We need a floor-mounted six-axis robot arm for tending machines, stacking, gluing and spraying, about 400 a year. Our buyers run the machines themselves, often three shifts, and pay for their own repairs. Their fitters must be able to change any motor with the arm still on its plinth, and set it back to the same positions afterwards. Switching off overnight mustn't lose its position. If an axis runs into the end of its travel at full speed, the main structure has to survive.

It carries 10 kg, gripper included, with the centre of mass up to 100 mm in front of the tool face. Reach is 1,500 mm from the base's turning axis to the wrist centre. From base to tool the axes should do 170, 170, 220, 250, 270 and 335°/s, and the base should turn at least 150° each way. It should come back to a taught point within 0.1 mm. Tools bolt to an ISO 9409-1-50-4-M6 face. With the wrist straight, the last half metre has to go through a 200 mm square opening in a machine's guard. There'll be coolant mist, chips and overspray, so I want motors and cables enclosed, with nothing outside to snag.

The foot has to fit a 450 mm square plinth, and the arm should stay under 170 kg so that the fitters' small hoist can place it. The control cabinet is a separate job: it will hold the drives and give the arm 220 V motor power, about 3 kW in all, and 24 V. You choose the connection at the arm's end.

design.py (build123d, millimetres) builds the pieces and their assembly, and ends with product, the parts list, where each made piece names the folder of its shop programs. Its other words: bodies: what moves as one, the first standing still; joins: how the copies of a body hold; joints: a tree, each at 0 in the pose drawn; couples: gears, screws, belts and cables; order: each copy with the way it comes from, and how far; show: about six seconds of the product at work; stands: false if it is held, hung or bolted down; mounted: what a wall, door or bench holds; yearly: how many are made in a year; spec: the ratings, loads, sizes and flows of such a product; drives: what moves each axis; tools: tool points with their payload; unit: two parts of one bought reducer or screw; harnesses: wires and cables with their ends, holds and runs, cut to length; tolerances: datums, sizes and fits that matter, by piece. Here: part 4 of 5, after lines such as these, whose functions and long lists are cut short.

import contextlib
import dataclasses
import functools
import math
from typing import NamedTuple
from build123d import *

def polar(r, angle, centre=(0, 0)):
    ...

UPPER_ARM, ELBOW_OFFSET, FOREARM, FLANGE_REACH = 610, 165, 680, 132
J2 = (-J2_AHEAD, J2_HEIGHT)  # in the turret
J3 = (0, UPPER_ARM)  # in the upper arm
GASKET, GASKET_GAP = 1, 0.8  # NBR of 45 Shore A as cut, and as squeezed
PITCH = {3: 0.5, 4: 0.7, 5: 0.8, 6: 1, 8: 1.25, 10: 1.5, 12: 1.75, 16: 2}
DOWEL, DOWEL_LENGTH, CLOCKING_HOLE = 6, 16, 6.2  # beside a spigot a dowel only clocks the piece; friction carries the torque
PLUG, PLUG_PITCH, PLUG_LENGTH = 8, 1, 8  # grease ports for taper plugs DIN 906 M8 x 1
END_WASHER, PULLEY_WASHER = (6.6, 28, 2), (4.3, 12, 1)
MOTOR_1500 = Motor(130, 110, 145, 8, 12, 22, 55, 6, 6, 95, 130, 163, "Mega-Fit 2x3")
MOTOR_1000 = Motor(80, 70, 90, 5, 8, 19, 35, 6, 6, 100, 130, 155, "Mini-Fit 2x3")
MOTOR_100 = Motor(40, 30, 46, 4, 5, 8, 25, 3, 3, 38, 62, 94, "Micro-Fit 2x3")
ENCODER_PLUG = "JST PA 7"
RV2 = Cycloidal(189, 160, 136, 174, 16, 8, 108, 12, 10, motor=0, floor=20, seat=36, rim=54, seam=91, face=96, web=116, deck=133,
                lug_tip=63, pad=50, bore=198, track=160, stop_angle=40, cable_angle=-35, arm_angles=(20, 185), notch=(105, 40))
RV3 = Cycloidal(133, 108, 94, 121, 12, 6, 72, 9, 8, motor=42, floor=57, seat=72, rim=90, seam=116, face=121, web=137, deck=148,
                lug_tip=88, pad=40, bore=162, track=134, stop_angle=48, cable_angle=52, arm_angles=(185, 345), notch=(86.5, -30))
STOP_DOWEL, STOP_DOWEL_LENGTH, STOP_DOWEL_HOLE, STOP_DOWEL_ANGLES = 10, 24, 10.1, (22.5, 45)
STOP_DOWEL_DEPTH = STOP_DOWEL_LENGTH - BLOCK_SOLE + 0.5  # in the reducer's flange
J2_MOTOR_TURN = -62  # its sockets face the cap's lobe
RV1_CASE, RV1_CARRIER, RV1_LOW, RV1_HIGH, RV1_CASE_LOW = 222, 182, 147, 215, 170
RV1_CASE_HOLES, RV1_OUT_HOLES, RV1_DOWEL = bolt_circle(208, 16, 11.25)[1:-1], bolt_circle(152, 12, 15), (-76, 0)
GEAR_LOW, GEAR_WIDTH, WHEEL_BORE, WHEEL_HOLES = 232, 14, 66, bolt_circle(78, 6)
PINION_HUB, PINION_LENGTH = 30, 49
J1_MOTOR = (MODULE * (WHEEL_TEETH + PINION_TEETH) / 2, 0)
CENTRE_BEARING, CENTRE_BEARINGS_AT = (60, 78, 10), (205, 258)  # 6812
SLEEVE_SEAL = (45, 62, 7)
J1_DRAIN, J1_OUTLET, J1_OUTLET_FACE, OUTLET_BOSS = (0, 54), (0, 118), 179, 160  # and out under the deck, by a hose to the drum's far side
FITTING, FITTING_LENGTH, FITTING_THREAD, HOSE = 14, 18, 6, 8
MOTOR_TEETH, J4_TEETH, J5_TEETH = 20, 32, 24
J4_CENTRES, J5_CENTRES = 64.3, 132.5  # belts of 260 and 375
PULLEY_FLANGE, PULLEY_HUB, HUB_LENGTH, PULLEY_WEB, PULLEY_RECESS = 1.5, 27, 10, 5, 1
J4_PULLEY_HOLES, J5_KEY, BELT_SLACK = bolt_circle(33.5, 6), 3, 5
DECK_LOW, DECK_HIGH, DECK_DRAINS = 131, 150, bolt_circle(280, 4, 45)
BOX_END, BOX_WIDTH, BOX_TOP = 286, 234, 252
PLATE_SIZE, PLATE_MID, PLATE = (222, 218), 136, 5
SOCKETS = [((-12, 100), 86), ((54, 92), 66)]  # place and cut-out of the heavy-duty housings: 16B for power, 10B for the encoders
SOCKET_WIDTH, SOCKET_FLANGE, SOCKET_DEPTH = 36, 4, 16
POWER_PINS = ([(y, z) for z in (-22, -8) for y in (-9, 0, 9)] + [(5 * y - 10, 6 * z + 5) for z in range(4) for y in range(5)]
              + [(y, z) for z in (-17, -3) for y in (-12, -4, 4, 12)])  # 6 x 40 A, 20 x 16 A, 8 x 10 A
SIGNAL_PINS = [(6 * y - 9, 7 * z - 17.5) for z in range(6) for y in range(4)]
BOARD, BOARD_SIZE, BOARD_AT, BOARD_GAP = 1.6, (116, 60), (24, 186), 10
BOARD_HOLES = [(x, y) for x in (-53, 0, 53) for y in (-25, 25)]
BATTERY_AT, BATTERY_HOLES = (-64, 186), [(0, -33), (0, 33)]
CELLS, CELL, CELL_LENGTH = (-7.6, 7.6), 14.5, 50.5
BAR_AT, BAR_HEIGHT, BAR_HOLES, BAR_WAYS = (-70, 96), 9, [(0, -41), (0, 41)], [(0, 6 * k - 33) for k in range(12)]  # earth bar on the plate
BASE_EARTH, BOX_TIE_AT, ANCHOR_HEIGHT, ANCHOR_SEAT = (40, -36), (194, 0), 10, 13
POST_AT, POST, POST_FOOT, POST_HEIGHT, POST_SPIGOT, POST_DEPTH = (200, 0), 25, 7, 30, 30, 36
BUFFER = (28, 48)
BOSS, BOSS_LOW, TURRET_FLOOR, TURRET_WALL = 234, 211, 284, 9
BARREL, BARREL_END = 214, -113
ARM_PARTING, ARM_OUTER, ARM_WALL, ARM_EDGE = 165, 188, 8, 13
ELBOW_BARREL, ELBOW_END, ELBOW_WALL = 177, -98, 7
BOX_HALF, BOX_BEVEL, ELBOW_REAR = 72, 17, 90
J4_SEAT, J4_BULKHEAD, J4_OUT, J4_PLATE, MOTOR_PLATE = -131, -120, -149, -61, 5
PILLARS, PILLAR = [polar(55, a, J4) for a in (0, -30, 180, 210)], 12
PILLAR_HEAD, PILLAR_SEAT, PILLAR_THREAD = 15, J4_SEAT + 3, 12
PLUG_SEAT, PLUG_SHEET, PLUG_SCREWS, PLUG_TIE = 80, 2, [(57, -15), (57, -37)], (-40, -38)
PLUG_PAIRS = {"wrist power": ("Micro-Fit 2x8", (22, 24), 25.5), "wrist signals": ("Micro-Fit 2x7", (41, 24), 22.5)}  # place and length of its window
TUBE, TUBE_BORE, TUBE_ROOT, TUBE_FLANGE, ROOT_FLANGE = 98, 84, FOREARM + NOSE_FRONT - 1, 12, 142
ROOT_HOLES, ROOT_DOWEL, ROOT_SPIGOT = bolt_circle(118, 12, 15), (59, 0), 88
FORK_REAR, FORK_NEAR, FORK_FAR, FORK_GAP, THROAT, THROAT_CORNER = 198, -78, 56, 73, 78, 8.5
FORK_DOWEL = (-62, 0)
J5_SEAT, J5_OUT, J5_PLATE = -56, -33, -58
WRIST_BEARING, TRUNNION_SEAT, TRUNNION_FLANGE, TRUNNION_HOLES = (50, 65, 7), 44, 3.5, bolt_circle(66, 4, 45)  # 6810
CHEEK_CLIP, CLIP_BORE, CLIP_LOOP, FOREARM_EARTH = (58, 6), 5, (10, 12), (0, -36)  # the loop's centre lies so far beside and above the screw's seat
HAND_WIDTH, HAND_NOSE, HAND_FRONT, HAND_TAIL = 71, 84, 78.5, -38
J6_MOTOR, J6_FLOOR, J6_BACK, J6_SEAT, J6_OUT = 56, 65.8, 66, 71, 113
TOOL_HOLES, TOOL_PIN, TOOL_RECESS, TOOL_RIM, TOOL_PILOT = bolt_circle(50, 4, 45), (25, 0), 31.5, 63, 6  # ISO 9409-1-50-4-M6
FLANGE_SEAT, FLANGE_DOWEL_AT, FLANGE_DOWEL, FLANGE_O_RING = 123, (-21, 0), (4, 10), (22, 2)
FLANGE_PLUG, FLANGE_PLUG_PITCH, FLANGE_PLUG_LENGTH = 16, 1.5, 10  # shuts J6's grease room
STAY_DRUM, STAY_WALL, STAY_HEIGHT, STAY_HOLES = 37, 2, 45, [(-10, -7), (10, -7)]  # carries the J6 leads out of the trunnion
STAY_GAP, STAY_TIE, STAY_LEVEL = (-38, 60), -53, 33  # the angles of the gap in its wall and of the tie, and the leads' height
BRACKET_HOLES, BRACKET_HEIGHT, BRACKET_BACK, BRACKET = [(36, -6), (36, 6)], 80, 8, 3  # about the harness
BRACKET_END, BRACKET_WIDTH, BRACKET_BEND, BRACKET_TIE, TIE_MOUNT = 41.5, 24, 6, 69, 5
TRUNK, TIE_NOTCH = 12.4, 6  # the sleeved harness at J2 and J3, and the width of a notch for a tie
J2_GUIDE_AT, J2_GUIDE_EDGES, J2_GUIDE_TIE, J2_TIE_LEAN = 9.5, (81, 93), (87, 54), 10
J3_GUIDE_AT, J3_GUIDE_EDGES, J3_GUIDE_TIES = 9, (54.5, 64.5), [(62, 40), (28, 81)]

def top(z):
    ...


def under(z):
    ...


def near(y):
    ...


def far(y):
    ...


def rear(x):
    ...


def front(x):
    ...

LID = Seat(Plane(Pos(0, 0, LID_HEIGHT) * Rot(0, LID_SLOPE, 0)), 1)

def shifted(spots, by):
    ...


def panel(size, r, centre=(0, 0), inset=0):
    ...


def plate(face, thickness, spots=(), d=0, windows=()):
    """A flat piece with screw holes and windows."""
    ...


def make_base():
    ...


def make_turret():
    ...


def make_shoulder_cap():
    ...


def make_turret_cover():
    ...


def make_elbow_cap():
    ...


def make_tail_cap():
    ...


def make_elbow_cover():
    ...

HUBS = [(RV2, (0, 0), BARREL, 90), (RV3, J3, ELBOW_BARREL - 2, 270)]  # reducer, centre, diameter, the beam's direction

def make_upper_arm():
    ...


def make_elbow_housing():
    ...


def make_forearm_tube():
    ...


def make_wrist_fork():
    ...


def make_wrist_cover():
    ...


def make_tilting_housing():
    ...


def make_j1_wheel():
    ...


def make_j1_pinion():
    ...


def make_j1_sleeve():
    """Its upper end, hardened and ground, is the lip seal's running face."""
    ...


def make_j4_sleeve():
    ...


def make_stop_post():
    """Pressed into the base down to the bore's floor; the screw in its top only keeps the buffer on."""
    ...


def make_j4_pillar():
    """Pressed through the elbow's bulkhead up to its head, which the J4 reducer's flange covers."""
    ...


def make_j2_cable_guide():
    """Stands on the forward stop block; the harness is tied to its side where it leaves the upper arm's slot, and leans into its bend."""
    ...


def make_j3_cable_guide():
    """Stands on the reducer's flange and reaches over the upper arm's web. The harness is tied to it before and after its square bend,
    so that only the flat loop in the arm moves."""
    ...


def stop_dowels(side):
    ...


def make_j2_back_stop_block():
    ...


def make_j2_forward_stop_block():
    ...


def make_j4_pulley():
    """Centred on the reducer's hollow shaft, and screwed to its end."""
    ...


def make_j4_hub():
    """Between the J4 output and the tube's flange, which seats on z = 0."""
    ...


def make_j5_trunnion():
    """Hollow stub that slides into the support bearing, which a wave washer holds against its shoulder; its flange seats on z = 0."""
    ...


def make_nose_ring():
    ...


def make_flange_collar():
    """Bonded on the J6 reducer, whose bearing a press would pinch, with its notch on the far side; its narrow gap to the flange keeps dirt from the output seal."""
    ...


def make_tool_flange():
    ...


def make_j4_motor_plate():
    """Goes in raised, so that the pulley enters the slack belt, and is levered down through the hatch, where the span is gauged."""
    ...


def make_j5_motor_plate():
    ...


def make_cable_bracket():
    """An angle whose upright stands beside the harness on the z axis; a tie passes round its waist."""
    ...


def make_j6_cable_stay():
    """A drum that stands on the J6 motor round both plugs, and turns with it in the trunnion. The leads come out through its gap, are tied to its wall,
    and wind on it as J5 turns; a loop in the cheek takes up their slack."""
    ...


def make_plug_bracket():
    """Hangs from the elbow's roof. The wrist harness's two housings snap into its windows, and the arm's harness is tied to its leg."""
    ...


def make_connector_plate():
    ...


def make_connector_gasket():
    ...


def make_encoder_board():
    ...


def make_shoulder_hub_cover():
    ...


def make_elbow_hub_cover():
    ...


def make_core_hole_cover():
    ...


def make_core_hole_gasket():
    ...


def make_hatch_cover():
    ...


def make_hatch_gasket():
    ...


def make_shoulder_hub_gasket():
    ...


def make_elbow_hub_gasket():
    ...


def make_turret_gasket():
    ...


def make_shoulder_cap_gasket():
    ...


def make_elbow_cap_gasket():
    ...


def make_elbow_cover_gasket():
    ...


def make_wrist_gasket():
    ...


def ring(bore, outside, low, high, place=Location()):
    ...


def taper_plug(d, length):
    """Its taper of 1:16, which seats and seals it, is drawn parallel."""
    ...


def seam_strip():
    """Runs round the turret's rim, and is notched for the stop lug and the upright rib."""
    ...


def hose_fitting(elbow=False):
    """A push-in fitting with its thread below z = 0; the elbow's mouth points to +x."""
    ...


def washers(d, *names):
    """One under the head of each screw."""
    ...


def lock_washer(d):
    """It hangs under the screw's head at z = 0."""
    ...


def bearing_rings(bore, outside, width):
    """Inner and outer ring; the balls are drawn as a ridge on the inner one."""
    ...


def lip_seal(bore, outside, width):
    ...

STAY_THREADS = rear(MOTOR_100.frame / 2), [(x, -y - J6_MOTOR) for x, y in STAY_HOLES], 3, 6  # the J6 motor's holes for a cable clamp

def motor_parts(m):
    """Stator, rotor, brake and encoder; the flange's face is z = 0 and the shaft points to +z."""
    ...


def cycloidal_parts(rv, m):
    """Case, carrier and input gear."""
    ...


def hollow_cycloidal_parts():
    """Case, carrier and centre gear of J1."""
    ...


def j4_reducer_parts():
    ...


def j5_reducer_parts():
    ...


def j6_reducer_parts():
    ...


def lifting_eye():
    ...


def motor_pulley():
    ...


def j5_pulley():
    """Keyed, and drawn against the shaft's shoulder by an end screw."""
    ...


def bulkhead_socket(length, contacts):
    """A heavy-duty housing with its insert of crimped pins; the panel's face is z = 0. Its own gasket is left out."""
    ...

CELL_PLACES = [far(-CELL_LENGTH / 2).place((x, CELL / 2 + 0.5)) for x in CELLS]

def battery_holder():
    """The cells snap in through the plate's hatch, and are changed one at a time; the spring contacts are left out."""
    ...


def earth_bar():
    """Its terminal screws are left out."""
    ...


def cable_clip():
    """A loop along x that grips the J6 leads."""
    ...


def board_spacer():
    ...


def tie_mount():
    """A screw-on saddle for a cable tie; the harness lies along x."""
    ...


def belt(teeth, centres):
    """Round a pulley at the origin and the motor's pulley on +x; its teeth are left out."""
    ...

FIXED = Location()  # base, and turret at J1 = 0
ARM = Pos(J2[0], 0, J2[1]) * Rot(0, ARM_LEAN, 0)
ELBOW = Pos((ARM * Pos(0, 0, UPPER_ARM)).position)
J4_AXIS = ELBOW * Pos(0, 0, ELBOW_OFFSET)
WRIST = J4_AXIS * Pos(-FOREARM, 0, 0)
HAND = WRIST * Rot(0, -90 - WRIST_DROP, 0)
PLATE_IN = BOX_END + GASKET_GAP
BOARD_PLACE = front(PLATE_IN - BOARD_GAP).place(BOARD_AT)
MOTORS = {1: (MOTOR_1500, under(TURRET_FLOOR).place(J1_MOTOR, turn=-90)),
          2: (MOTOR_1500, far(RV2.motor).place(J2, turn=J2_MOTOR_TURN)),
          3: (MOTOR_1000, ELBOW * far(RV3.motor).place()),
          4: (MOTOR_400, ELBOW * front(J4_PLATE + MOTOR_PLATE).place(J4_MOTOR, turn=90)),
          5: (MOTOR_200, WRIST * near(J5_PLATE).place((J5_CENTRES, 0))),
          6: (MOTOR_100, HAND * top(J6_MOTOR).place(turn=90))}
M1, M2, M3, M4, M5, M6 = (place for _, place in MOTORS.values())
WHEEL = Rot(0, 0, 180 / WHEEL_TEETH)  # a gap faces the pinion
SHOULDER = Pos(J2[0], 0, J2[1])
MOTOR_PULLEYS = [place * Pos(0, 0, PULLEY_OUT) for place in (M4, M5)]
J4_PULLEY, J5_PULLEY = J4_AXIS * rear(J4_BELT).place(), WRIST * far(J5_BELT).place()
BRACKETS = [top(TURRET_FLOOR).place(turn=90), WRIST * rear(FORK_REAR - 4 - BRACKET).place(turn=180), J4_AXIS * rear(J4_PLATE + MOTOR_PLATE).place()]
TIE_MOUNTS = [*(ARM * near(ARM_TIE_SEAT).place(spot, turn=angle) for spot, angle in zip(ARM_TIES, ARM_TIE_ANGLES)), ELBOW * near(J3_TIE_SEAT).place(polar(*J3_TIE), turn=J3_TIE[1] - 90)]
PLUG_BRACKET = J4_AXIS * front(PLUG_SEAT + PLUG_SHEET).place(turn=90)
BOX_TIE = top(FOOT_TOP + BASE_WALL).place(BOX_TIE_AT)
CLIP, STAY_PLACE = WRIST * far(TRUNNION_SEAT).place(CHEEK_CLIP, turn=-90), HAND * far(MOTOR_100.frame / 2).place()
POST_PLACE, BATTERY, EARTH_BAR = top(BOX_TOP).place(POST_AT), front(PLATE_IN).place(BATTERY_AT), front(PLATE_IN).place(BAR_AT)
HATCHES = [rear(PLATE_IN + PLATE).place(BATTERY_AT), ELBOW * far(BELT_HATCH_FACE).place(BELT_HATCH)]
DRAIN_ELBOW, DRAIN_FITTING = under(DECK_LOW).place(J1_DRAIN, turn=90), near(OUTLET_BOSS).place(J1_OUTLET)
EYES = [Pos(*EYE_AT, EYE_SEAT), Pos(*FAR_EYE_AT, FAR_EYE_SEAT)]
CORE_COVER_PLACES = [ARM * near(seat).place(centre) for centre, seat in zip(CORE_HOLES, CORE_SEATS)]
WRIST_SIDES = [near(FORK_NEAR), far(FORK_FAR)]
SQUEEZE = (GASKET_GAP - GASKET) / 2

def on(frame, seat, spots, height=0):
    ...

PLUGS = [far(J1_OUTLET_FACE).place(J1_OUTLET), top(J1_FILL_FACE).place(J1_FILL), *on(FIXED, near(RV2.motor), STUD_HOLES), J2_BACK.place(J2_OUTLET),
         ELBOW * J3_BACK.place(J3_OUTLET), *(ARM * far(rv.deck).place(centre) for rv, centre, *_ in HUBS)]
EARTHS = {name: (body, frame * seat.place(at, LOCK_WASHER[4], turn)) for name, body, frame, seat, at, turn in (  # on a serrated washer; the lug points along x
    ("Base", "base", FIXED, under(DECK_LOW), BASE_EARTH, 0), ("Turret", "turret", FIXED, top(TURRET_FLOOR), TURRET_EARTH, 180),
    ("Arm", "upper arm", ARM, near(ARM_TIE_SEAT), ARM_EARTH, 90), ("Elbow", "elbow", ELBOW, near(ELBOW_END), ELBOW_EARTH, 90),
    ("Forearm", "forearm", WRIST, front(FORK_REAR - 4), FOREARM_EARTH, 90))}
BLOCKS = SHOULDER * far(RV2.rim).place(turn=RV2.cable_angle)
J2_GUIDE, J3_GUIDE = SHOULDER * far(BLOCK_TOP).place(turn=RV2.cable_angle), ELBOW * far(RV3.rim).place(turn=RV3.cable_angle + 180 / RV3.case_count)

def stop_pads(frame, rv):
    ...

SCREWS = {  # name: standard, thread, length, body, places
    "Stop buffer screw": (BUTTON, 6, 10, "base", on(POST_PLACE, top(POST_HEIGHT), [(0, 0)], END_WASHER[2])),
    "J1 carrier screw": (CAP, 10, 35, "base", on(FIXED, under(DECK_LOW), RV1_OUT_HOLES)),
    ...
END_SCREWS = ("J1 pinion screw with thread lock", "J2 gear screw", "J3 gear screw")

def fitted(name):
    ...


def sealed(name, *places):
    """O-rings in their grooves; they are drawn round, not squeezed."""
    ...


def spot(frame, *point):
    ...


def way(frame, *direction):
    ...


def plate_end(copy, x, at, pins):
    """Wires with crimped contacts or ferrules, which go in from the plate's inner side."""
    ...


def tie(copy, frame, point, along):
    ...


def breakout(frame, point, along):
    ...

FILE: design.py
def harnesses():
    """Rails, all from the cabinet: six drive outputs, 3 x 220 V, 8, 8, 5, 2.8, 1.6 and 1.1 A, with peaks of 16, 24, 11, 8, 5 and 3 A; 24 V for the six
    brakes, 3 A in all, each on its own relay; 24 V, 0.15 A for the board, which makes the encoders' 5.1 V, 0.6 A, so that the cabinet's cable takes none
    of it and 4.9 V reach J6; two 3.6 V cells keep their turn counts. In the power socket the phases of J1 and J2 have the 40 A contacts, the other
    phases and the two large brakes those of 16 A. Its earth terminal, which mates first, feeds the earth bar, and the bar every motor and every link up
    to the forearm; the hand is earthed through its motor's bare flange. Encoder k hangs on the board's Jk, with its screen's drain wire on pin 7, which
    the board's screws earth. Breaker and drives in the cabinet guard the motor leads, F1 and the regulator's current limit the encoders' supply. The
    cabinet's stop circuit cuts drives and brake supply, so that the brakes close. Both harnesses are finished and tested on the bench, and are drawn in
    with their plugs on, one plug behind another; they part under the elbow's cover."""
    sizes = {1: ("AWG16", 8), 2: ("AWG16", 8), 3: ("AWG18", 5), 4: ("AWG22", 2.8), 5: ("AWG24", 1.6), 6: ("AWG24", 1.1)}
    single = lambda gauge, colour="green-yellow": f"{gauge} PTFE flex 600 V {colour}"
    insert, ((power_at, power_length), (signal_at, signal_length)) = PLATE_IN + PLATE - SOCKET_DEPTH, SOCKETS
    arm, wrist = ({"name": name, "after": "Tube bracket screw-1", "ends": {}, "wires": [], "cables": []} for name in ("Arm", "Wrist"))
    arm["ends"] |= {"power": plate_end("Power socket-1", insert, power_at, enumerate(POWER_PINS, 1)),
                    "pe": plate_end("Power socket-1", insert, (power_at[0], power_at[1] - power_length / 2 + 6), [(1, (0, 0))]),
                    "bar": plate_end("Earth bar-1", PLATE_IN - BAR_HEIGHT, BAR_AT, enumerate(BAR_WAYS, 1))}
    for name, (plug, (x, z), _) in PLUG_PAIRS.items():
        for harness, other, side in ((arm, wrist, -1), (wrist, arm, 1)):
            harness["ends"][name] = {"on": "Plug bracket-1", "by": plug, "mates": f"{other['name']}.{name}", "at": spot(PLUG_BRACKET, x, 0, z), "out": [0, side, 0], "row": [1, 0, 0]}
    pair_pins = iter(range(1, 17))

    def lead(net, start, harness, end, *kind):
        if harness is wrist:
            pin = f"wrist power.{next(pair_pins)}"
            arm["wires"].append([net, start, pin, *kind])
            start = pin
        harness["wires"].append([net, start, end, *kind])

    lead("PE", "pe.1", arm, "bar.1", single("AWG14"))
    for pin, (name, (body, place)) in enumerate(EARTHS.items(), 2):
        harness = wrist if body == "forearm" else arm
        harness["ends"][f"{body} earth"] = {"on": f"{name} earth screw-1", "by": "ring M4", "at": spot(place, 0, 0, 0), "out": way(place, 1, 0, 0), "row": way(place, 0, 0, 1),
                                            "after": f"{name} earth screw-1"}
        lead("PE", f"bar.{pin}", harness, f"{body} earth.1", single("AWG16" if pin < 4 else "AWG18"))
    for k, (motor, place) in MOTORS.items():
        (size, amps), harness = sizes[k], wrist if k > 4 else arm
        for name, part, plug, mouth_at in zip("me", ("brake", "encoder"), (motor.plug, ENCODER_PLUG), motor.sockets()):
            harness["ends"][f"{name}{k}"] = {"on": motor_copy(k, part), "by": plug, "at": spot(place, *mouth_at), "out": way(place, 1, 0, 0), "row": way(place, 0, 1, 0)}
        arm["ends"][f"b{k}"] = {"board": "Encoder board-1", "ref": f"J{k}", "keyed": "numbered sleeves and stepped lengths"}
        for pin, (phase, colour) in enumerate(zip("UVW", ("red", "white", "black")), 1):
            lead(f"{phase}{k}", f"power.{3 * k - 3 + pin}", harness, f"m{k}.{pin}", single(size, colour), amps)
        lead("PE", f"bar.{6 + k}", harness, f"m{k}.4", single("AWG16" if k < 3 else "AWG18"))
        for pin, (pole, colour) in enumerate(zip("+-", ("orange", "blue")), 5):
            lead(f"BRAKE{k}{pole}", f"power.{2 * k + 16 + pin}", harness, f"m{k}.{pin}", single("AWG16" if k < 3 else "AWG24", colour), 0.8 if k < 3 else 0.35)
        cores = [("+5V", "red", 0.1), ("GND", "black", 0.1), ("VBAT", "orange", 0.001), ("GND", "brown", 0.001), (f"SD{k}_P", "blue", 0.02), (f"SD{k}_N", "white", 0.02),
                 ("SHIELD", "drain", 0)]
        board, encoder, pair = (f"b{k}", 0), (f"e{k}", 0), ("wrist signals", len(cores) * (k - 5))
        for owner, (a, skip_a), (b, skip_b) in [(arm, board, pair), (wrist, pair, encoder)] if harness is wrist else [(arm, board, encoder)]:
            pinned = [[net, str(skip_a + pin), str(skip_b + pin), colour, load] for pin, (net, colour, load) in enumerate(cores, 1)]
            if b == "e6":  # fine single wires and a thin screened pair roll in the loop of J5
                owner["wires"] += [[net, f"{a}.{i}", f"{b}.{j}", f"AWG28 PTFE flex {colour}", load] for net, i, j, colour, load in pinned[:4]]
                owner["cables"].append({"kind": "1x2x0.08 screened PTFE robot cable", "d": 1.9, "from": a, "to": b, "cores": pinned[4:]})
            else:
                owner["cables"].append({"kind": "3x2x0.08 screened robot cable", "d": 3.5, "from": a, "to": b, "cores": pinned})
    arm["ends"]["m3"]["amps"] = 13  # contacts of the high-current series
    arm["holds"] = {
        "fan": breakout(FIXED, (222, 24, 178), (-1, 0, -2)),
        "box": tie("Tie anchor-1", BOX_TIE, (0, 0, ANCHOR_HEIGHT + 8.5), (-1, 0, 0)),
        "turret": tie("Cable bracket-1", BRACKETS[0], (-3, 0, BRACKET_TIE), (0, 0, 1)),
        "turret fork": breakout(FIXED, (-2, -10, 408), (-0.2, -0.5, 1)),
        "lobe": breakout(FIXED, (-128, -65, 392), (-0.2, -1, 0)),
        "j1 leads": breakout(FIXED, (35, -92, 445), (1, -0.3, -0.3)),
        "j2": tie("J2 cable guide-1", J2_GUIDE, (J2_GUIDE_TIE[0], J2_GUIDE_AT - BRACKET - TRUNK / 2, J2_GUIDE_TIE[1]), (-math.tan(math.radians(J2_TIE_LEAN)), 0, 1)),
        "arm low": tie("Tie mount-1", TIE_MOUNTS[0], (0, 0, TIE_MOUNT + 7), (1, 0, 0)),
        "arm high": tie("Tie mount-2", TIE_MOUNTS[1], (0, 0, TIE_MOUNT + 7), (1, 0, 0)),
        **{name: tie("J3 cable guide-1", J3_GUIDE, (x, J3_GUIDE_AT + TRUNK / 2, z), along)  # closed while the guide is held above the slot
           for name, (x, z), along in zip(("j3", "j3 loop"), J3_GUIDE_TIES, ((0, 0, -1), (1, 0, 0)))},
        "elbow fork": breakout(ELBOW, (52, 0, 56), (0.3, -1, 0)),
        "j3 leads": tie("Tie mount-3", TIE_MOUNTS[2], (0, 0, TIE_MOUNT + 3.5), (1, 0, 0)),
        "j4 leads": tie("Plug bracket-1", PLUG_BRACKET, (*PLUG_TIE, PLUG_SHEET + 5), (1, 0, 0))}
    sleeved = lambda cover, *via: {"via": list(via), "cover": cover}
    # through J1 and J4 the wires lie loose, so that each twists by itself; behind the upper arm's core holes they are in a closed sleeve
    arm["runs"] = [
        sleeved("braid", "power", 260, [222, -20, 118], [215, -70, 100], [245, -55, 55], [235, -5, 46], "box"), ["pe", 120, [240, -40, 70], "bar"],
        sleeved("braid", "bar", 220, [225, -85, 100], [205, -88, 60], [235, -60, 40], [232, -10, 42], "box"), ["box", 175, [120, -30, 80], "base earth"],
        *([f"b{k}", length, "fan"] for k, length in zip(MOTORS, (75, 60, 55, 55, 60, 75))),
        sleeved("braid", "fan", 250, [208, 60, 120], [235, 65, 60], [240, 12, 48], "box"),
        ["box", 495, [50, 0, 40], [0, 0, 110], "turret"], sleeved("braid", "turret", 59, "turret fork"),
        ["turret fork", 205, [-25, -38, 428], [-45, -50, 380], [-42, -50, 305], "turret earth"],
        ["turret fork", 130, [0, -60, 455], "j1 leads"], ["j1 leads", 80, "m1"], ["j1 leads", 75, "e1"],
        ["turret fork", 180, [-45, -35, 440], [-100, -40, 400], "lobe"], ["lobe", 90, "m2"], ["lobe", 105, "e2"],
        sleeved("braid", "turret fork", 297, [-35, -45, 455], [-95, -25, 445], [-105, 10, 441], [-105, 50, 441], "j2"),
        sleeved("sleeve", "j2", 320, spot(ARM, 70, 160, -10), spot(ARM, -10, 162, 10), spot(ARM, -10, 162, 100), "arm low", 224, "arm high",
                238, spot(ARM, 22, 166, 490), spot(ARM, 24, 167, 550), spot(ARM, 18, 170, 600), "j3 loop", 61, "j3"),
        sleeved("braid", "j3", 134, spot(ELBOW, 41, 112, 52), spot(ELBOW, 46, 80, 58), spot(ELBOW, 46, 40, 58), "elbow fork"),
        ["arm low", 70, spot(ARM, 42, 168, 240), "upper arm earth"],
        ["elbow fork", 100, spot(ELBOW, 44, -35, 56), spot(ELBOW, 42, -62, 56), "j3 leads"], ["j3 leads", 47, "m3"], ["j3 leads", 58, "e3"], ["j3 leads", 78, "elbow earth"],
        ["elbow fork", 95, spot(ELBOW, 68, -26, 74), "j4 leads"], ["j4 leads", 110, spot(ELBOW, 52, -22, 165), "m4"], ["j4 leads", 90, spot(ELBOW, 62, -20, 158), "e4"],
        ["j4 leads", 82, spot(ELBOW, 68, -36, 170), "wrist power"], ["j4 leads", 105, spot(ELBOW, 66, -42, 185), "wrist signals"]]
    wrist["holds"] = {
        "elbow": breakout(ELBOW, (42, 9, 166), (-1, -0.5, 0)),
        "j4": tie("Cable bracket-3", BRACKETS[2], (3, 0, BRACKET_TIE), (0, 0, -1)),
        "tube": tie("Cable bracket-2", BRACKETS[1], (3, 0, BRACKET_TIE), (0, 0, -1)),
        "cheek": {"by": "Cable clip-1", **breakout(CLIP, (0, *CLIP_LOOP), (-1, 0, 0))},
        "j6": tie("J6 cable stay-1", STAY_PLACE, (*polar((STAY_DRUM + CLIP_BORE) / 2, STAY_TIE), STAY_LEVEL), (*polar(1, STAY_TIE + 90), 0))}
    for late in (wrist["ends"][name] for name in ("m5", "e5", "m6", "e6")):
        late["after"] = "Fork screw-1"
    for late in (wrist["holds"][name] for name in ("cheek", "j6")):
        late["after"] = "Cable clip screw-1"
    cheek = lambda *points: [spot(WRIST, *point) for point in points]
    loop = cheek(*((x, MOTOR_100.frame / 2 + STAY_LEVEL, z) for x, z in ((64, 28), (104, 30), (130, 22), (140, 0), (129, -23), (98, -30), (45, -28), (0, -22))))
    wrist["runs"] = [
        ["wrist power", 90, spot(ELBOW, 64, 36, 182), spot(ELBOW, 64, 28, 164), "elbow"], ["wrist signals", 140, spot(ELBOW, 68, 50, 200), spot(ELBOW, 74, 40, 165), "elbow"],
        sleeved("braid", "elbow", 30, "j4"), ["j4", 440, "tube"], ["tube", 95, "m5"], ["tube", 105, "e5"], ["tube", 105, spot(WRIST, 200, -6, -4), "forearm earth"],
        sleeved("braid", "tube", 243, *cheek((205, 12, -6), (182, 28, -8), (155, 56, -12), (120, 63, -17), (70, 61, -18)), "cheek", 306, *loop, "j6"),
        ["j6", 45, spot(HAND, 14, 47, 0), "m6"], ["j6", 56, spot(HAND, 15, 47, -5), "e6"]]
    signals = ["+24V_IN", "GND"] + [f"SD{k}_{side}" for k in MOTORS for side in "PN"]
    colours = ["red", "black"] + ["blue", "white"] * len(MOTORS)
    lines = [[net, str(pin), str(pin), colour, 0.15 if pin < 3 else 0.02] for pin, (net, colour) in enumerate(zip(signals, colours), 1)]
    return [arm, wrist,
            {"name": "Encoder lines", "after": "Board screw-1",
             "ends": {"socket": plate_end("Encoder socket-1", insert, signal_at, [*enumerate(SIGNAL_PINS[:len(lines)], 1), ("PE", (0, 6 - signal_length / 2))]),
                      "board": {"board": "Encoder board-1", "ref": "J7"}},
             "runs": [["socket", 150, [225, 45, 125], "board"]],
             "cables": [{"kind": "7x2x0.14 screened cable", "d": 5.4, "from": "socket", "to": "board", "cores": lines + [["SHIELD", "PE", str(len(lines) + 1), "drain", 0]]}]},
            {"name": "Battery lead", "after": "Board screw-1",
             "ends": {"holder": {"on": "Battery holder-1", "by": "lead", "at": [PLATE_IN - 18, BATTERY_AT[0], BATTERY_AT[1] - 14], "out": [-1, 0, 0]},
                      "board": {"board": "Encoder board-1", "ref": "J8"}},
             "runs": [{"via": ["holder", 60, "board"], "cover": "twisted"}],
             "wires": [["CELL", "holder.1", "board.1", "AWG26 red", 0.001], ["GND", "holder.2", "board.2", "AWG26 black", 0.001]]},
            {"name": "J1 grease hose", "after": "Drain fitting-1",
             "ends": {"deck": {"on": "Drain elbow-1", "by": "fitting", "at": spot(DRAIN_ELBOW, FITTING_LENGTH, 0, DECK_LOW - J1_OUTLET[1]), "out": FAR},
                      "wall": {"on": "Drain fitting-1", "by": "fitting", "at": spot(DRAIN_FITTING, 0, 0, FITTING_LENGTH), "out": NEAR}},
             "runs": [["deck", 70.5, "wall"]], "cables": [{"kind": "PU hose", "d": HOSE, "from": "deck", "to": "wall"}]}]


# ================================================================ names, bought units and order of assembly
WATTS = {1: 1500, 2: 1500, 3: 1000, 4: 400, 5: 200, 6: 100}
MOTOR_RATINGS = {1500: (7.16, 2000, 3000, 14, 7200), 1000: (3.18, 3000, 5000, 3.8, 3600), 400: (1.27, 3000, 5000, 1.5, 1600),
                 200: (0.64, 3000, 5000, 1.3, 1200), 100: (0.32, 3000, 5000, 0.32, 620)}  # N m, rated and top rpm, brake N m, grams
MOTOR_SHARES = {"stator": 0.56, "rotor": 0.22, "brake": 0.17, "encoder": 0.05}
YELLOW = "#e6cb2b paint"


def motor_copy(axis, part):
    return f"Servo {WATTS[axis]} W {part}-{2 if axis == 2 else 1}"


def motor_copies(axis, parts=tuple(MOTOR_SHARES)):
    return [motor_copy(axis, part) for part in parts]


def stator_copies(*axes):
    return [copy for axis in axes for copy in motor_copies(axis, ("stator", "brake", "encoder"))]


def copies(name, *numbers):
    return [f"{name}-{k}" for k in numbers or range(1, len(SCREWS[name][4]) + 1 if name in SCREWS else 2)]


def first(*names):
    return [f"{name}-1" for name in names]


def threads(seat, spots, d, depth, male=False, pitch=None):
    return [{"male": male, "d": d, "pitch": pitch or PITCH[d], "from": list(seat.point(s)), "to": list(seat.point(s, -depth))} for s in spots]


def made(material, finish, *names):
    return {name: {"folder": name.lower().replace(" ", "_"), "material": material, "finish": finish} for name in names}


def unit(name, finish, parts):
    """Parts of one bought unit: name: (grams, threads)."""
    return {part: {"bought": name, "material": "steel", "finish": finish, "grams": grams, "threads": tapped_holes} for part, (grams, tapped_holes) in parts.items()}


def motor_pieces():
    pieces = {}
    for axis, (m, _) in MOTORS.items():
        torque, rpm, top_rpm, brake, grams = MOTOR_RATINGS[WATTS[axis]]
        name = f"AC servo motor {WATTS[axis]} W 220 V {torque} N m {rpm} rpm ({top_rpm} at most), frame {m.frame}, with shaft seal, 24 V brake {brake} N m and 17-bit absolute encoder"
        end_hole = threads(top(m.shaft_length), [(0, 0)], m.end_screw, 2.5 * m.end_screw + 1)
        pieces |= unit(name, "black paint", {f"Servo {WATTS[axis]} W {part}": (round(grams * share), end_hole * (part == "rotor")) for part, share in MOTOR_SHARES.items()})
        pieces[f"Servo {WATTS[axis]} W rotor"]["finish"] = "steel"
    pieces["Servo 100 W brake"]["threads"] = threads(*STAY_THREADS)
    return pieces


STOP_BLOCKS = first("J2 back stop block", "J2 forward stop block")
UP, DOWN, NEAR, FAR, FRONT, REAR = [0, 0, 1], [0, 0, -1], [0, -1, 0], [0, 1, 0], [-1, 0, 0], [1, 0, 0]
NOSE_WAY, TAIL_WAY = way(HAND, 0, 0, 1), way(HAND, 0, 0, -1)


def put(names, side, travel=40):
    return {"put": [names] if isinstance(names, str) else names, "from": side, "travel": travel}


def drive(*names, clear=2):
    return [put(copies(name), way(SCREWS[name][4][0], 0, 0, 1), SCREWS[name][2] + clear) for name in names]


def group(name, start, *steps):
    return {"group": name, "steps": [{"put": start}, *steps]}


def plug_step(*numbers):
    return put(copies("Grease plug", *numbers), way(PLUGS[numbers[0] - 1], 0, 0, 1), 12)


def cycloidal_steps(k, carrier_ring, motor_ring, stops, motor_washers=()):
    return [group(f"J{k} reducer", first(f"J{k} reducer case", f"J{k} reducer carrier"), put(f"J{k} case O-ring-1", NEAR), put(carrier_ring, FAR), put(f"Dowel-{k}", FAR)),
            put(f"@J{k} reducer", FAR, 110), *drive(f"J{k} case screw"), *stops, put(copies(f"J{k} stop pad", 1, 2), FAR, 50),
            group(f"J{k} motor", motor_copies(k), put(motor_ring, FAR, 70), put(f"J{k} input gear-1", FAR, 70), put(f"Lock washer M6-{k}", FAR), *drive(f"J{k} gear screw")),
            put(f"@J{k} motor", NEAR, 240), *motor_washers, *drive(f"J{k} motor screw")]


def eye_step(k):
    return {**put(f"Lifting eye-{k}", UP, 18), "lead": PITCH[10], "at": spot(EYES[k - 1], 0, 0, 0)}


def belt_motor(k, side):
    return group(f"J{k} motor", motor_copies(k), put(f"J{k} motor plate-1", side), *drive(f"J{k} motor screw"), put(f"Motor pulley-{k - 3}", side), *drive(f"J{k} motor set screw"))


def order():
    turret = group("turret", ["Turret-1"], put("Sleeve seal-1", DOWN, 80), put("J1 seam strip-1", DOWN),
                   group("centre gear", ["J1 centre gear-1"], put("J1 wheel-1", UP), *drive("J1 wheel screw"),
                         put(["Centre bearing inner-1", "Centre bearing outer-1"], DOWN), put(["Centre bearing inner-2", "Centre bearing outer-2"], UP)),
                   group("J1 reducer", first("J1 reducer case", "J1 reducer carrier"), put("@centre gear", UP), put("J1 case O-ring-1", UP, 70),
                         put("J1 carrier O-ring-1", DOWN), put("Dowel-1", DOWN)),
                   put("@J1 reducer", DOWN, 80), *drive("J1 case screw"))
    elbow = group("elbow", ["Elbow housing-1"], put(copies("J4 pillar", 1, 2, 3, 4), FRONT, 110), *cycloidal_steps(3, "Carrier O-ring-2", "Small motor O-ring-1", []), plug_step(7),
                  group("J4 reducer", first("J4 circular spline", "J4 flexspline", "J4 wave generator"), put("J4 pulley-1", REAR), *drive("J4 pulley screw")),
                  put("@J4 reducer", FRONT, 100), *drive("J4 case screw"),
                  group("J4 hub", ["J4 hub-1"], put("J4 sleeve-1", REAR), put("Dowel-4", FRONT)), put("@J4 hub", FRONT, 100), *drive("J4 hub screw"),
                  put("Earth lock washer-4", NEAR), put("J4 belt-1", REAR, 200), belt_motor(4, FRONT), {"put": ["@J4 motor"], "path": [[0, 0, BELT_SLACK - 1], [200, 0, 0]]},
                  put(copies("Washer M6", 1, 2, 3, 4), REAR, 160), *drive("J4 plate screw"), put("Cable bracket-3", REAR, 160), *drive("Elbow bracket screw"),
                  put("Plug bracket-1", REAR, 60), put("Tie mount-3", NEAR), *drive("Plug bracket screw", "Elbow tie screw"))
    wrist = group("wrist", ["Wrist fork-1"],
                  group("tilting housing", ["Tilting housing-1"], put("Wave washer-1", FAR), put(first("Wrist bearing inner", "Wrist bearing outer"), FAR)),
                  put("@tilting housing", FRONT, 140), put(first("J5 circular spline", "J5 flexspline", "J5 wave generator"), NEAR, 60), *drive("J5 case screw", "J5 output screw"),
                  group("J6 motor", motor_copies(6), put("J6 motor O-ring-1", NOSE_WAY)), put("@J6 motor", TAIL_WAY, 170), *drive("J6 motor screw"),
                  put("J6 case O-ring-1", NOSE_WAY), put(first("J6 circular spline", "J6 flexspline", "J6 wave generator"), NOSE_WAY),
                  put("J6 generator screw-1", NOSE_WAY, 45), put("Nose ring-1", NOSE_WAY), *drive("J6 case screw"), put("Flange collar-1", NOSE_WAY),
                  put(first("Flange O-ring", "Flange dowel"), NOSE_WAY), put("Tool flange-1", NOSE_WAY), *drive("Flange screw"), put("Flange plug-1", NOSE_WAY),
                  put("J5 trunnion-1", FAR), *drive("Trunnion screw"),
                  belt_motor(5, NEAR), put("@J5 motor", NEAR, 140), put("J5 belt-1", NEAR), put("J5 pulley-1", NEAR), put("Pulley washer-1", NEAR), *drive("J5 pulley screw"),
                  put(copies("Washer M4", 1, 2, 3, 4), NEAR), *drive("J5 plate screw"), put("Dowel-5", REAR))
    connectors = group("connector plate", ["Connector plate-1"], put(first("Power socket", "Encoder socket"), REAR), *drive("Socket screw"),
                       put(copies("Board spacer", *range(1, 7)), FRONT), put(first("Battery holder", "Earth bar"), FRONT), put(copies("Earth lock washer", 6, 7), FRONT),
                       *drive("Battery screw", "Earth bar screw"), put("Encoder board-1", FRONT), *drive("Board screw"))
    j2_stops = [put(copies("Stop dowel", 1, 2, 3, 4), FAR, 60), put(STOP_BLOCKS, FAR, 60), *drive("J2 block screw", "J2 block heel screw"),
                put("J2 cable guide-1", FAR), *drive("J2 guide screw")]
    covers = [("Turret gasket-1", "Turret cover-1", list(LID.normal), "Turret cover screw"), ("Shoulder cap gasket-1", "Shoulder cap-1", NEAR, "Shoulder cap screw"),
              ("Elbow cap gasket-1", "Elbow cap-1", NEAR, "Elbow cap screw"), ("Elbow cover gasket-1", "Elbow cover-1", REAR, "Elbow cover screw"),
              ("Wrist gasket-1", "Wrist cover-1", NEAR, "Belt cover screw"), ("Wrist gasket-2", "Wrist cover-2", FAR, "Cable cover screw"),
              ("Hatch gasket-1", "Hatch cover-1", REAR, "Battery hatch screw"), ("Hatch gasket-2", "Hatch cover-2", FAR, "Belt hatch screw"),
              (first("Shoulder hub gasket", "Elbow hub gasket"), first("Shoulder hub cover", "Elbow hub cover"), FAR, "Hub cover screw"),
              (copies("Core hole gasket", 1, 2), copies("Core hole cover", 1, 2), NEAR, "Core cover screw")]
    return [{"put": ["Base-1"]}, {"put": ["Tie anchor-1"], "path": [[0, 0, 50], [110, 0, 0]]}, *drive("Tie anchor screw"),
            put("J1 sleeve-1", UP, 140), put("Stop post-1", UP), put("Stop buffer-1", UP), put("Shaft end washer-2", UP), *drive("Stop buffer screw"),
            put("Drain elbow-1", DOWN, 12), put("Drain fitting-1", NEAR, 12), turret, put("@turret", UP, 170), *drive("J1 carrier screw"), plug_step(1), plug_step(2),
            put("Earth lock washer-1", DOWN, 140), put("Earth lock washer-2", UP, 260), put("Cable bracket-1", UP, 260), *drive("Turret bracket screw"),
            group("J1 motor", motor_copies(1), put("Large motor O-ring-1", DOWN, 70), put("J1 pinion-1", DOWN, 60), put("Shaft end washer-1", DOWN),
                  put("Lock washer M6-1", DOWN), *drive("J1 pinion screw with thread lock")),
            put("@J1 motor", UP, 300), put(copies("Lock washer M8", 1, 2, 3, 4), UP, 220), *drive("J1 motor screw"), eye_step(1), eye_step(2),
            plug_step(3, 4, 5), plug_step(6),
            *cycloidal_steps(2, "Carrier O-ring-1", "Large motor O-ring-2", j2_stops, [put(copies("Lock washer M8", 5, 6, 7, 8), NEAR, 170)]),
            group("upper arm", ["Upper arm-1"], put(copies("Tie mount", 1, 2), NEAR, 70), put("Earth lock washer-3", NEAR, 70), *drive("Arm tie screw")),
            put("@upper arm", FAR, 60), put(copies("Hardened washer M10", *range(1, RV2.out_count + 1)), FAR, 80), *drive("J2 carrier screw"),
            elbow, put("@elbow", NEAR, 60), put(copies("Hardened washer M8", *range(1, RV3.out_count + 1)), FAR, 60), *drive("J3 carrier screw"), plug_step(8, 9),
            put("Forearm tube-1", FRONT), *(put(copy, FRONT) for copy in copies("Tube root screw")), put("Cable bracket-2", FRONT, 100), *drive("Tube bracket screw"),
            put("Earth lock washer-5", FRONT), *drive(*(f"{name} earth screw" for name in EARTHS), clear=250), put("J3 cable guide-1", FAR, 110), *drive("J3 guide screw", clear=70),
            wrist, put("@wrist", FRONT), *(put(copy, REAR) for copy in copies("Fork screw")),
            put(first("J6 cable stay", "Cable clip"), FAR, 60), *drive("Cable stay screw", "Cable clip screw"),
            put("Connector gasket-1", REAR), connectors, put("@connector plate", REAR), *drive("Connector plate screw"), put(copies("Encoder cell", 1, 2), REAR),
            put("Tail cap-1", TAIL_WAY, 30), *drive("Tail cap screw"),
            *(step for gasket, cover, side, screws in covers for step in (put(gasket, side, 70), put(cover, side, 70), *drive(screws, clear=50)))]


if __name__ == "__main__":
    servo = {watts: motor_parts(MOTORS[axis][0]) for axis, watts in WATTS.items() if axis > 1}
    rv1, rv2, rv3 = hollow_cycloidal_parts(), cycloidal_parts(RV2, MOTOR_1500), cycloidal_parts(RV3, MOTOR_1000)
    wave4, wave5, wave6 = j4_reducer_parts(), j5_reducer_parts(), j6_reducer_parts()
    centre_bearing, wrist_bearing = bearing_rings(*CENTRE_BEARING), bearing_rings(*WRIST_BEARING)
    bearing_seat = HAND * far(HAND_WIDTH / 2 - WRIST_BEARING[2]).place()
    dowel, stop_dowel = ring(0, DOWEL, 0, DOWEL_LENGTH), ring(0, STOP_DOWEL, 0, STOP_DOWEL_LENGTH)
    dowels = [top(RV1_LOW).place(RV1_DOWEL), *(ARM * far(rv.face).place(rv.dowel(centre)) for rv, centre, *_ in HUBS),
              WRIST * rear(TUBE_ROOT).place(ROOT_DOWEL), WRIST * rear(FORK_REAR).place(FORK_DOWEL)]
    end_washer, cell, eye = ring(*END_WASHER[:2], 0, END_WASHER[2]), ring(0, CELL, 0, CELL_LENGTH), lifting_eye()
    spacer, saddle, pulley = board_spacer(), tie_mount(), motor_pulley()
    plug = taper_plug(PLUG, PLUG_LENGTH)
    assembly = Compound(children=[
        FIXED * make_base(),  # Base-1
        Pos(0, 0, DECK_LOW) * make_j1_sleeve(),  # J1 sleeve-1
        POST_PLACE * make_stop_post(),  # Stop post-1
        POST_PLACE * Pos(0, 0, POST_FOOT) * plate(panel(BUFFER, 10), POST_HEIGHT - POST_FOOT, [(0, 0)], POST),  # Stop buffer-1
        DRAIN_ELBOW * hose_fitting(elbow=True),  # Drain elbow-1
        DRAIN_FITTING * hose_fitting(),  # Drain fitting-1
        rear(BOX_END + SQUEEZE).place() * make_connector_gasket(),  # Connector gasket-1
        rear(PLATE_IN).place() * make_connector_plate(),  # Connector plate-1
        rear(PLATE_IN + PLATE).place(SOCKETS[0][0]) * bulkhead_socket(SOCKETS[0][1], POWER_PINS),  # Power socket-1
        rear(PLATE_IN + PLATE).place(SOCKETS[1][0]) * bulkhead_socket(SOCKETS[1][1], SIGNAL_PINS),  # Encoder socket-1
        EARTH_BAR * earth_bar(),  # Earth bar-1
        *[place * spacer for place in on(FIXED, front(PLATE_IN), shifted(BOARD_HOLES, BOARD_AT))],  # Board spacer
        BOARD_PLACE * make_encoder_board(),  # Encoder board-1
        BATTERY * battery_holder(),  # Battery holder-1
        *[BATTERY * place * cell for place in CELL_PLACES],  # Encoder cell
        *[place * Pos(0, 0, SQUEEZE) * make_hatch_gasket() for place in HATCHES],  # Hatch gasket
        *[place * Pos(0, 0, GASKET_GAP) * make_hatch_cover() for place in HATCHES],  # Hatch cover
        *[place * lock_washer(4) for place in [place for _, place in EARTHS.values()] + SCREWS["Earth bar screw"][4]],  # Earth lock washer
        *[SCREWS[name][4][0] * lock_washer(6) for name in END_SCREWS],  # Lock washer M6
        *[place * lock_washer(8) for k in (1, 2) for place in SCREWS[f"J{k} motor screw"][4]],  # Lock washer M8
        *[place * plug for place in PLUGS],  # Grease plug
        PLUG_BRACKET * make_plug_bracket(),  # Plug bracket-1
        *[place * make_cable_bracket() for place in BRACKETS],  # Cable bracket
        BOX_TIE * (ring(0, 16, 0, ANCHOR_HEIGHT) - ring(0, 5, 0, 7)),  # Tie anchor-1
        CLIP * cable_clip(),  # Cable clip-1
        STAY_PLACE * make_j6_cable_stay(),  # J6 cable stay-1
        *[place * saddle for place in TIE_MOUNTS],  # Tie mount
        *[place * Pos(0, 0, -DOWEL_LENGTH / 2) * dowel for place in dowels],  # Dowel
        FIXED * rv1[0],  # J1 reducer case-1
        FIXED * rv1[1],  # J1 reducer carrier-1
        WHEEL * rv1[2],  # J1 centre gear-1
        *[Pos(0, 0, z) * centre_bearing[0] for z in CENTRE_BEARINGS_AT],  # Centre bearing inner
        *[Pos(0, 0, z) * centre_bearing[1] for z in CENTRE_BEARINGS_AT],  # Centre bearing outer
        WHEEL * Pos(0, 0, GEAR_LOW) * make_j1_wheel(),  # J1 wheel-1
        M1 * Pos(0, 0, MOTOR_1500.shoulder()) * make_j1_pinion(),  # J1 pinion-1
        *[place * end_washer for place in (M1 * Pos(0, 0, MOTOR_1500.shoulder() + PINION_LENGTH), POST_PLACE * Pos(0, 0, POST_HEIGHT))],  # Shaft end washer
        Pos(0, 0, CENTRE_BEARINGS_AT[1] + 12) * lip_seal(*SLEEVE_SEAL),  # Sleeve seal-1
        *sealed("J1 case O-ring", top(RV1_HIGH).place()),  # J1 case O-ring
        *sealed("J1 carrier O-ring", under(RV1_LOW).place()),  # J1 carrier O-ring
        FIXED * make_turret(),  # Turret-1
        FIXED * seam_strip(),  # J1 seam strip-1
        *[place * eye for place in EYES],  # Lifting eye
        LID.place(height=SQUEEZE) * make_turret_gasket(),  # Turret gasket-1
        LID.place(height=GASKET_GAP) * make_turret_cover(),  # Turret cover-1
        near(BARREL_END).place(J2, SQUEEZE) * make_shoulder_cap_gasket(),  # Shoulder cap gasket-1
        near(BARREL_END).place(J2, GASKET_GAP) * make_shoulder_cap(),  # Shoulder cap-1
        SHOULDER * rv2[0],  # J2 reducer case-1
        ARM * rv2[1],  # J2 reducer carrier-1
        SHOULDER * Rot(0, -J2_MOTOR_TURN, 0) * rv2[2],  # J2 input gear-1
        *sealed("J2 case O-ring", SHOULDER * far(RV2.seat - 6).place()),  # J2 case O-ring
        J2_GUIDE * make_j2_cable_guide(),  # J2 cable guide-1
        BLOCKS * make_j2_back_stop_block(),  # J2 back stop block-1
        BLOCKS * make_j2_forward_stop_block(),  # J2 forward stop block-1
        *[place * stop_dowel for place in on(BLOCKS, top(-STOP_DOWEL_DEPTH), stop_dowels(-1) + stop_dowels(1))],  # Stop dowel
        *stop_pads(SHOULDER, RV2),  # J2 stop pad
        ARM * make_upper_arm(),  # Upper arm-1
        *washers(10, "J2 carrier screw"),  # Hardened washer M10
        *washers(8, "J3 carrier screw"),  # Hardened washer M8
        *sealed("Carrier O-ring", *(ARM * far(rv.face).place(centre) for rv, centre, *_ in HUBS)),  # Carrier O-ring
        ARM * far(ARM_OUTER + SQUEEZE).place() * make_shoulder_hub_gasket(),  # Shoulder hub gasket-1
        ARM * far(ARM_OUTER + GASKET_GAP).place() * make_shoulder_hub_cover(),  # Shoulder hub cover-1
        ARM * far(ARM_OUTER + SQUEEZE).place(J3) * make_elbow_hub_gasket(),  # Elbow hub gasket-1
        ARM * far(ARM_OUTER + GASKET_GAP).place(J3) * make_elbow_hub_cover(),  # Elbow hub cover-1
        *[place * Pos(0, 0, SQUEEZE) * make_core_hole_gasket() for place in CORE_COVER_PLACES],  # Core hole gasket
        *[place * Pos(0, 0, GASKET_GAP) * make_core_hole_cover() for place in CORE_COVER_PLACES],  # Core hole cover
        ELBOW * make_elbow_housing(),  # Elbow housing-1
        ELBOW * rv3[0],  # J3 reducer case-1
        ARM * Pos(0, 0, UPPER_ARM) * rv3[1],  # J3 reducer carrier-1
        ELBOW * rv3[2],  # J3 input gear-1
        *sealed("J3 case O-ring", ELBOW * far(RV3.seat - 6).place()),  # J3 case O-ring

        J3_GUIDE * make_j3_cable_guide(),  # J3 cable guide-1
        *stop_pads(ELBOW, RV3),  # J3 stop pad
        ELBOW * near(ELBOW_END).place(height=SQUEEZE) * make_elbow_cap_gasket(),  # Elbow cap gasket-1
        ELBOW * near(ELBOW_END).place(height=GASKET_GAP) * make_elbow_cap(),  # Elbow cap-1
        ELBOW * rear(ELBOW_REAR + SQUEEZE).place() * make_elbow_cover_gasket(),  # Elbow cover gasket-1
        ELBOW * rear(ELBOW_REAR + GASKET_GAP).place() * make_elbow_cover(),  # Elbow cover-1
        J4_AXIS * wave4[0],  # J4 circular spline-1
        J4_AXIS * wave4[1],  # J4 flexspline-1
        J4_AXIS * wave4[2],  # J4 wave generator-1
        *[place * make_j4_pillar() for place in on(ELBOW, rear(PILLAR_SEAT), PILLARS)],  # J4 pillar
        ELBOW * rear(J4_PLATE).place() * make_j4_motor_plate(),  # J4 motor plate-1
        *washers(6, "J4 plate screw"),  # Washer M6
        *[place * pulley for place in MOTOR_PULLEYS],  # Motor pulley
        J4_PULLEY * make_j4_pulley(),  # J4 pulley-1
        J4_PULLEY * Pos(0, 0, 1) * Rot(0, 0, -90) * belt(J4_TEETH, J4_CENTRES),  # J4 belt-1
        WRIST * rear(TUBE_ROOT).place() * make_j4_hub(),  # J4 hub-1
        WRIST * rear(TUBE_ROOT - 4).place() * make_j4_sleeve(),  # J4 sleeve-1
        WRIST * make_forearm_tube(),  # Forearm tube-1
        WRIST * make_wrist_fork(),  # Wrist fork-1
        *[WRIST * side.place(height=SQUEEZE) * make_wrist_gasket() for side in WRIST_SIDES],  # Wrist gasket
        *[WRIST * side.place(height=GASKET_GAP) * make_wrist_cover() for side in WRIST_SIDES],  # Wrist cover
        WRIST * wave5[0],  # J5 circular spline-1
        HAND * wave5[1],  # J5 flexspline-1
        WRIST * wave5[2],  # J5 wave generator-1
        WRIST * near(J5_PLATE).place() * make_j5_motor_plate(),  # J5 motor plate-1
        *washers(4, "J5 plate screw"),  # Washer M4
        J5_PULLEY * j5_pulley(),  # J5 pulley-1
        J5_PULLEY * under(PULLEY_RECESS).place() * ring(*PULLEY_WASHER[:2], 0, PULLEY_WASHER[2]),  # Pulley washer-1
        J5_PULLEY * Pos(0, 0, 1) * belt(J5_TEETH, J5_CENTRES),  # J5 belt-1
        WRIST * far(TRUNNION_SEAT).place() * make_j5_trunnion(),  # J5 trunnion-1
        bearing_seat * wrist_bearing[0],  # Wrist bearing inner-1
        bearing_seat * wrist_bearing[1],  # Wrist bearing outer-1
        bearing_seat * ring(59, 64.5, -1, 0),  # Wave washer-1
        HAND * make_tilting_housing(),  # Tilting housing-1
        HAND * under(HAND_TAIL).place() * make_tail_cap(),  # Tail cap-1
        HAND * wave6[0],  # J6 circular spline-1
        HAND * wave6[1],  # J6 flexspline-1
        HAND * wave6[2],  # J6 wave generator-1
        HAND * make_nose_ring(),  # Nose ring-1
        HAND * make_flange_collar(),  # Flange collar-1
        HAND * make_tool_flange(),  # Tool flange-1
        HAND * top(FLANGE_REACH - TOOL_PILOT).place() * taper_plug(FLANGE_PLUG, FLANGE_PLUG_LENGTH),  # Flange plug-1
        HAND * top(J6_OUT).place(FLANGE_DOWEL_AT, -FLANGE_DOWEL[1] / 2) * ring(0, FLANGE_DOWEL[0], 0, FLANGE_DOWEL[1]),  # Flange dowel-1
        *sealed("Flange O-ring", HAND * top(J6_OUT).place()),  # Flange O-ring
        *[place * servo[1500][0] for place in (M1, M2)],  # Servo 1500 W stator
        *[place * servo[1500][1] for place in (M1, M2)],  # Servo 1500 W rotor
        *[place * servo[1500][2] for place in (M1, M2)],  # Servo 1500 W brake
        *[place * servo[1500][3] for place in (M1, M2)],  # Servo 1500 W encoder
        M3 * servo[1000][0],  # Servo 1000 W stator-1
        M3 * servo[1000][1],  # Servo 1000 W rotor-1
        M3 * servo[1000][2],  # Servo 1000 W brake-1
        M3 * servo[1000][3],  # Servo 1000 W encoder-1
        M4 * servo[400][0],  # Servo 400 W stator-1
        M4 * servo[400][1],  # Servo 400 W rotor-1
        M4 * servo[400][2],  # Servo 400 W brake-1
        M4 * servo[400][3],  # Servo 400 W encoder-1
        M5 * servo[200][0],  # Servo 200 W stator-1
        M5 * servo[200][1],  # Servo 200 W rotor-1
        M5 * servo[200][2],  # Servo 200 W brake-1
        M5 * servo[200][3],  # Servo 200 W encoder-1
        M6 * servo[100][0],  # Servo 100 W stator-1
        M6 * servo[100][1],  # Servo 100 W rotor-1
        M6 * servo[100][2],  # Servo 100 W brake-1
        M6 * servo[100][3],  # Servo 100 W encoder-1
        *sealed("Large motor O-ring", top(TURRET_FLOOR).place(J1_MOTOR), near(RV2.motor).place(J2)),  # Large motor O-ring
        *sealed("Small motor O-ring", ELBOW * near(RV3.motor).place()),  # Small motor O-ring
        *sealed("J6 motor O-ring", HAND * under(J6_MOTOR).place()),  # J6 motor O-ring
        *sealed("J6 case O-ring", HAND * top(J6_BACK).place()),  # J6 case O-ring
        *fitted("Stop buffer screw"),  # Stop buffer screw
        *fitted("J1 carrier screw"),  # J1 carrier screw
        *fitted("Tie anchor screw"),  # Tie anchor screw
        *fitted("Connector plate screw"),  # Connector plate screw
        *fitted("Socket screw"),  # Socket screw
        *fitted("Earth bar screw"),  # Earth bar screw
        *fitted("Base earth screw"),  # Base earth screw
        *fitted("Turret earth screw"),  # Turret earth screw
        *fitted("Arm earth screw"),  # Arm earth screw
        *fitted("Elbow earth screw"),  # Elbow earth screw
        *fitted("Forearm earth screw"),  # Forearm earth screw
        *fitted("Board screw"),  # Board screw
        *fitted("Battery screw"),  # Battery screw
        *fitted("Battery hatch screw"),  # Battery hatch screw
        *fitted("J1 wheel screw"),  # J1 wheel screw
        *fitted("J1 case screw"),  # J1 case screw
        *fitted("J1 pinion screw with thread lock"),  # J1 pinion screw with thread lock
        *fitted("J1 motor screw"),  # J1 motor screw
        *fitted("Turret bracket screw"),  # Turret bracket screw
        *fitted("J2 case screw"),  # J2 case screw
        *fitted("J2 guide screw"),  # J2 guide screw
        *fitted("J2 block screw"),  # J2 block screw
        *fitted("J2 block heel screw"),  # J2 block heel screw
        *fitted("J2 motor screw"),  # J2 motor screw
        *fitted("J2 gear screw"),  # J2 gear screw
        *fitted("Turret cover screw"),  # Turret cover screw
        *fitted("Shoulder cap screw"),  # Shoulder cap screw
        *fitted("J2 carrier screw"),  # J2 carrier screw
        *fitted("J3 carrier screw"),  # J3 carrier screw
        *fitted("Arm tie screw"),  # Arm tie screw
        *fitted("Hub cover screw"),  # Hub cover screw
        *fitted("Core cover screw"),  # Core cover screw
        *fitted("J3 case screw"),  # J3 case screw
        *fitted("J3 guide screw"),  # J3 guide screw
        *fitted("Elbow tie screw"),  # Elbow tie screw
        *fitted("Plug bracket screw"),  # Plug bracket screw
        *fitted("J3 motor screw"),  # J3 motor screw
        *fitted("J3 gear screw"),  # J3 gear screw
        *fitted("J4 case screw"),  # J4 case screw
        *fitted("J4 motor screw"),  # J4 motor screw
        *fitted("J4 plate screw"),  # J4 plate screw
        *fitted("Elbow bracket screw"),  # Elbow bracket screw
        *fitted("J4 motor set screw"),  # J4 motor set screw
        *fitted("J4 pulley screw"),  # J4 pulley screw
        *fitted("Belt hatch screw"),  # Belt hatch screw
        *fitted("Elbow cap screw"),  # Elbow cap screw
        *fitted("Elbow cover screw"),  # Elbow cover screw
        *fitted("J4 hub screw"),  # J4 hub screw
        *fitted("Tube root screw"),  # Tube root screw
        *fitted("Tube bracket screw"),  # Tube bracket screw
        *fitted("Fork screw"),  # Fork screw
        *fitted("J5 case screw"),  # J5 case screw
        *fitted("J5 motor screw"),  # J5 motor screw
        *fitted("J5 plate screw"),  # J5 plate screw
        *fitted("J5 motor set screw"),  # J5 motor set screw
        *fitted("J5 pulley screw"),  # J5 pulley screw
        *fitted("Trunnion screw"),  # Trunnion screw
        *fitted("Cable clip screw"),  # Cable clip screw
        *fitted("Belt cover screw"),  # Belt cover screw
        *fitted("Cable cover screw"),  # Cable cover screw
        *fitted("J5 output screw"),  # J5 output screw
        *fitted("J6 motor screw"),  # J6 motor screw
        *fitted("Cable stay screw"),  # Cable stay screw
        *fitted("J6 case screw"),  # J6 case screw
        *fitted("J6 generator screw"),  # J6 generator screw
        *fitted("Tail cap screw"),  # Tail cap screw
        *fitted("Flange screw"),  # Flange screw
    ])

BODIES = {
    "base": [*first("Base", "J1 reducer carrier", "Centre bearing outer")],
    "turret": [*first("Turret", "J1 seam strip", "J1 reducer case", "Sleeve seal", "J1 case O-ring", "Turret gasket", "Turret cover", "Shoulder cap gasket", "Shoulder cap",
                      "J2 reducer case", "J2 case O-ring", "J2 cable guide", "Cable bracket"), *STOP_BLOCKS, "Centre bearing outer-2", "Earth lock washer-2", *stator_copies(1, 2),
               *(copy for name in ("Large motor O-ring", "Lifting eye", "J2 stop pad") for copy in copies(name, 1, 2)), *copies("Stop dowel", 1, 2, 3, 4),
               *copies("Grease plug", 2, 3, 4, 5, 6), *copies("Lock washer M8", *range(1, 9))],
    "upper arm": [*first("Upper arm", "J2 reducer carrier", "J3 reducer carrier", "Shoulder hub gasket", "Shoulder hub cover", "Elbow hub gasket", "Elbow hub cover"),
                  *copies("Core hole gasket", 1, 2), *copies("Core hole cover", 1, 2),
                  *copies("Carrier O-ring", 1, 2), *copies("Tie mount", 1, 2), *copies("Dowel", 2, 3), *copies("Grease plug", 8, 9), "Earth lock washer-3",
                  *(copy for rv in (RV2, RV3) for copy in copies(f"Hardened washer M{rv.out_screw}", *range(1, rv.out_count + 1)))],
    "elbow": [*first("Elbow housing", "J3 reducer case", "J3 case O-ring", "J3 cable guide", "Small motor O-ring", "Elbow cap gasket", "Elbow cap", "Elbow cover gasket", "Elbow cover",
                     "J4 circular spline", "J4 motor plate", "J4 belt"), *copies("J4 pillar", 1, 2, 3, 4), *copies("Washer M6", 1, 2, 3, 4), "Cable bracket-3", *stator_copies(3, 4),
              *copies("J3 stop pad", 1, 2), "Grease plug-7", "Plug bracket-1", "Tie mount-3", "Earth lock washer-4", "Hatch gasket-2", "Hatch cover-2"],
    "forearm": [*first("Forearm tube", "J4 flexspline", "J4 hub", "J4 sleeve", "Wrist fork", "J5 circular spline", "J5 motor plate", "J5 belt", "J5 trunnion", "Wrist bearing inner",
                       "Cable clip"), *copies("Wrist gasket", 1, 2), *copies("Wrist cover", 1, 2), *copies("Washer M4", 1, 2, 3, 4), *copies("Dowel", 4, 5), "Cable bracket-2",
                "Earth lock washer-5", *stator_copies(5)],
    "hand": [*first("Tilting housing", "J5 flexspline", "Wrist bearing outer", "Wave washer", "Tail cap", "J6 circular spline", "Nose ring", "Flange collar",
                    "J6 motor O-ring", "J6 case O-ring", "J6 cable stay"), *stator_copies(6)],
    "flange": first("Tool flange", "J6 flexspline", "Flange plug", "Flange dowel", "Flange O-ring"),
    "j1 wheel": [*first("J1 centre gear", "J1 wheel"), *copies("Centre bearing inner", 1, 2)],
    "j1 rotor": [motor_copy(1, "rotor"), *first("J1 pinion", "Shaft end washer", "Lock washer M6")],
    "j2 rotor": [motor_copy(2, "rotor"), "J2 input gear-1", "Lock washer M6-2"],
    "j3 rotor": [motor_copy(3, "rotor"), "J3 input gear-1", "Lock washer M6-3"],
    "j4 input": first("J4 wave generator", "J4 pulley"),
    "j4 rotor": [motor_copy(4, "rotor"), "Motor pulley-1"],
    "j5 input": first("J5 wave generator", "J5 pulley", "Pulley washer"),
    "j5 rotor": [motor_copy(5, "rotor"), "Motor pulley-2"],
    "j6 rotor": [motor_copy(6, "rotor"), "J6 wave generator-1"],
}


def seats(*recesses, more=(), spigots=(), face=None):
    """Registers (floor, centre, diameter, zone of position if any) that are held to H7; the first gives the datums, with its floor or another face.

    Spigots (shoulder, diameter) are held to js7."""
    floor, centre, d = recesses[0]
    walls = [list(seat.point(polar(size / 2, 0, at), 1.2)) for seat, at, size, *_ in recesses]
    others = fits(*more)["features"] + [{"at": list(seat.point((size / 2, 0), 2)), "size": "js7"} for seat, size in spigots]
    return {"general": "ISO 2768-mK", "datums": [list(floor.point(polar(d / 2 - 2, 0, centre)) if face is None else face), walls[0]],
            "features": [{"at": wall, "size": "H7", "ra": 1.6, **dict(zip(["position"], recess[3:]))} for wall, recess in zip(walls, recesses)] + others}


def fits(*rounds):
    """Bands of diameters about z: (diameter, level, band, roughness if any)."""
    return {"general": "ISO 2768-mK", "features": [{"at": [-d / 2, 0, z], **dict(zip(["size", "ra"], band))} for d, z, *band in rounds]}


def hinge(name, parent, child, frame, axis=(0, 0, 1), limits=None):
    return {"name": name, "type": "hinge", "on": parent, "moves": child, "at": spot(frame, 0, 0, 0), "axis": way(frame, *axis), **({"range": limits} if limits else {})}


product = {
    "name": "Six-axis industrial robot arm, 10 kg, 1500 mm",
    "yearly": 400,
    "pieces": {
        **made("ductile iron", YELLOW, "Base"),
        # the A356 castings come from the foundry in T6
        **made("aluminium A356", YELLOW, "Turret", "Turret cover", "Shoulder cap", "Upper arm", "Elbow housing", "Elbow cap", "Elbow cover", "Forearm tube", "Wrist fork",
               "Wrist cover", "Tilting housing", "Tail cap"),
        **made("aluminium 5052-H32", YELLOW, "Shoulder hub cover", "Elbow hub cover", "Core hole cover", "Hatch cover"),
        **made("aluminium 6061-T6", YELLOW, "Nose ring"),
        **made("aluminium 6061-T6", "aluminium", "J4 pulley", "J6 cable stay"),
        **made("aluminium 7075-T6", "aluminium", "J4 hub"),
        **made("case-hardening steel 16MnCr5", "steel", "J1 wheel", "J1 pinion"),  # bores ground, flanks left as hardened
        **made("alloy steel 42CrMo4", "blackened steel", "Stop post", "J2 back stop block", "J2 forward stop block"),
        **made("steel C45", "blackened steel", "Flange collar", "J5 trunnion", "J1 sleeve", "J4 sleeve", "J4 pillar"),
        **made("steel C45", "nickel", "Tool flange"),
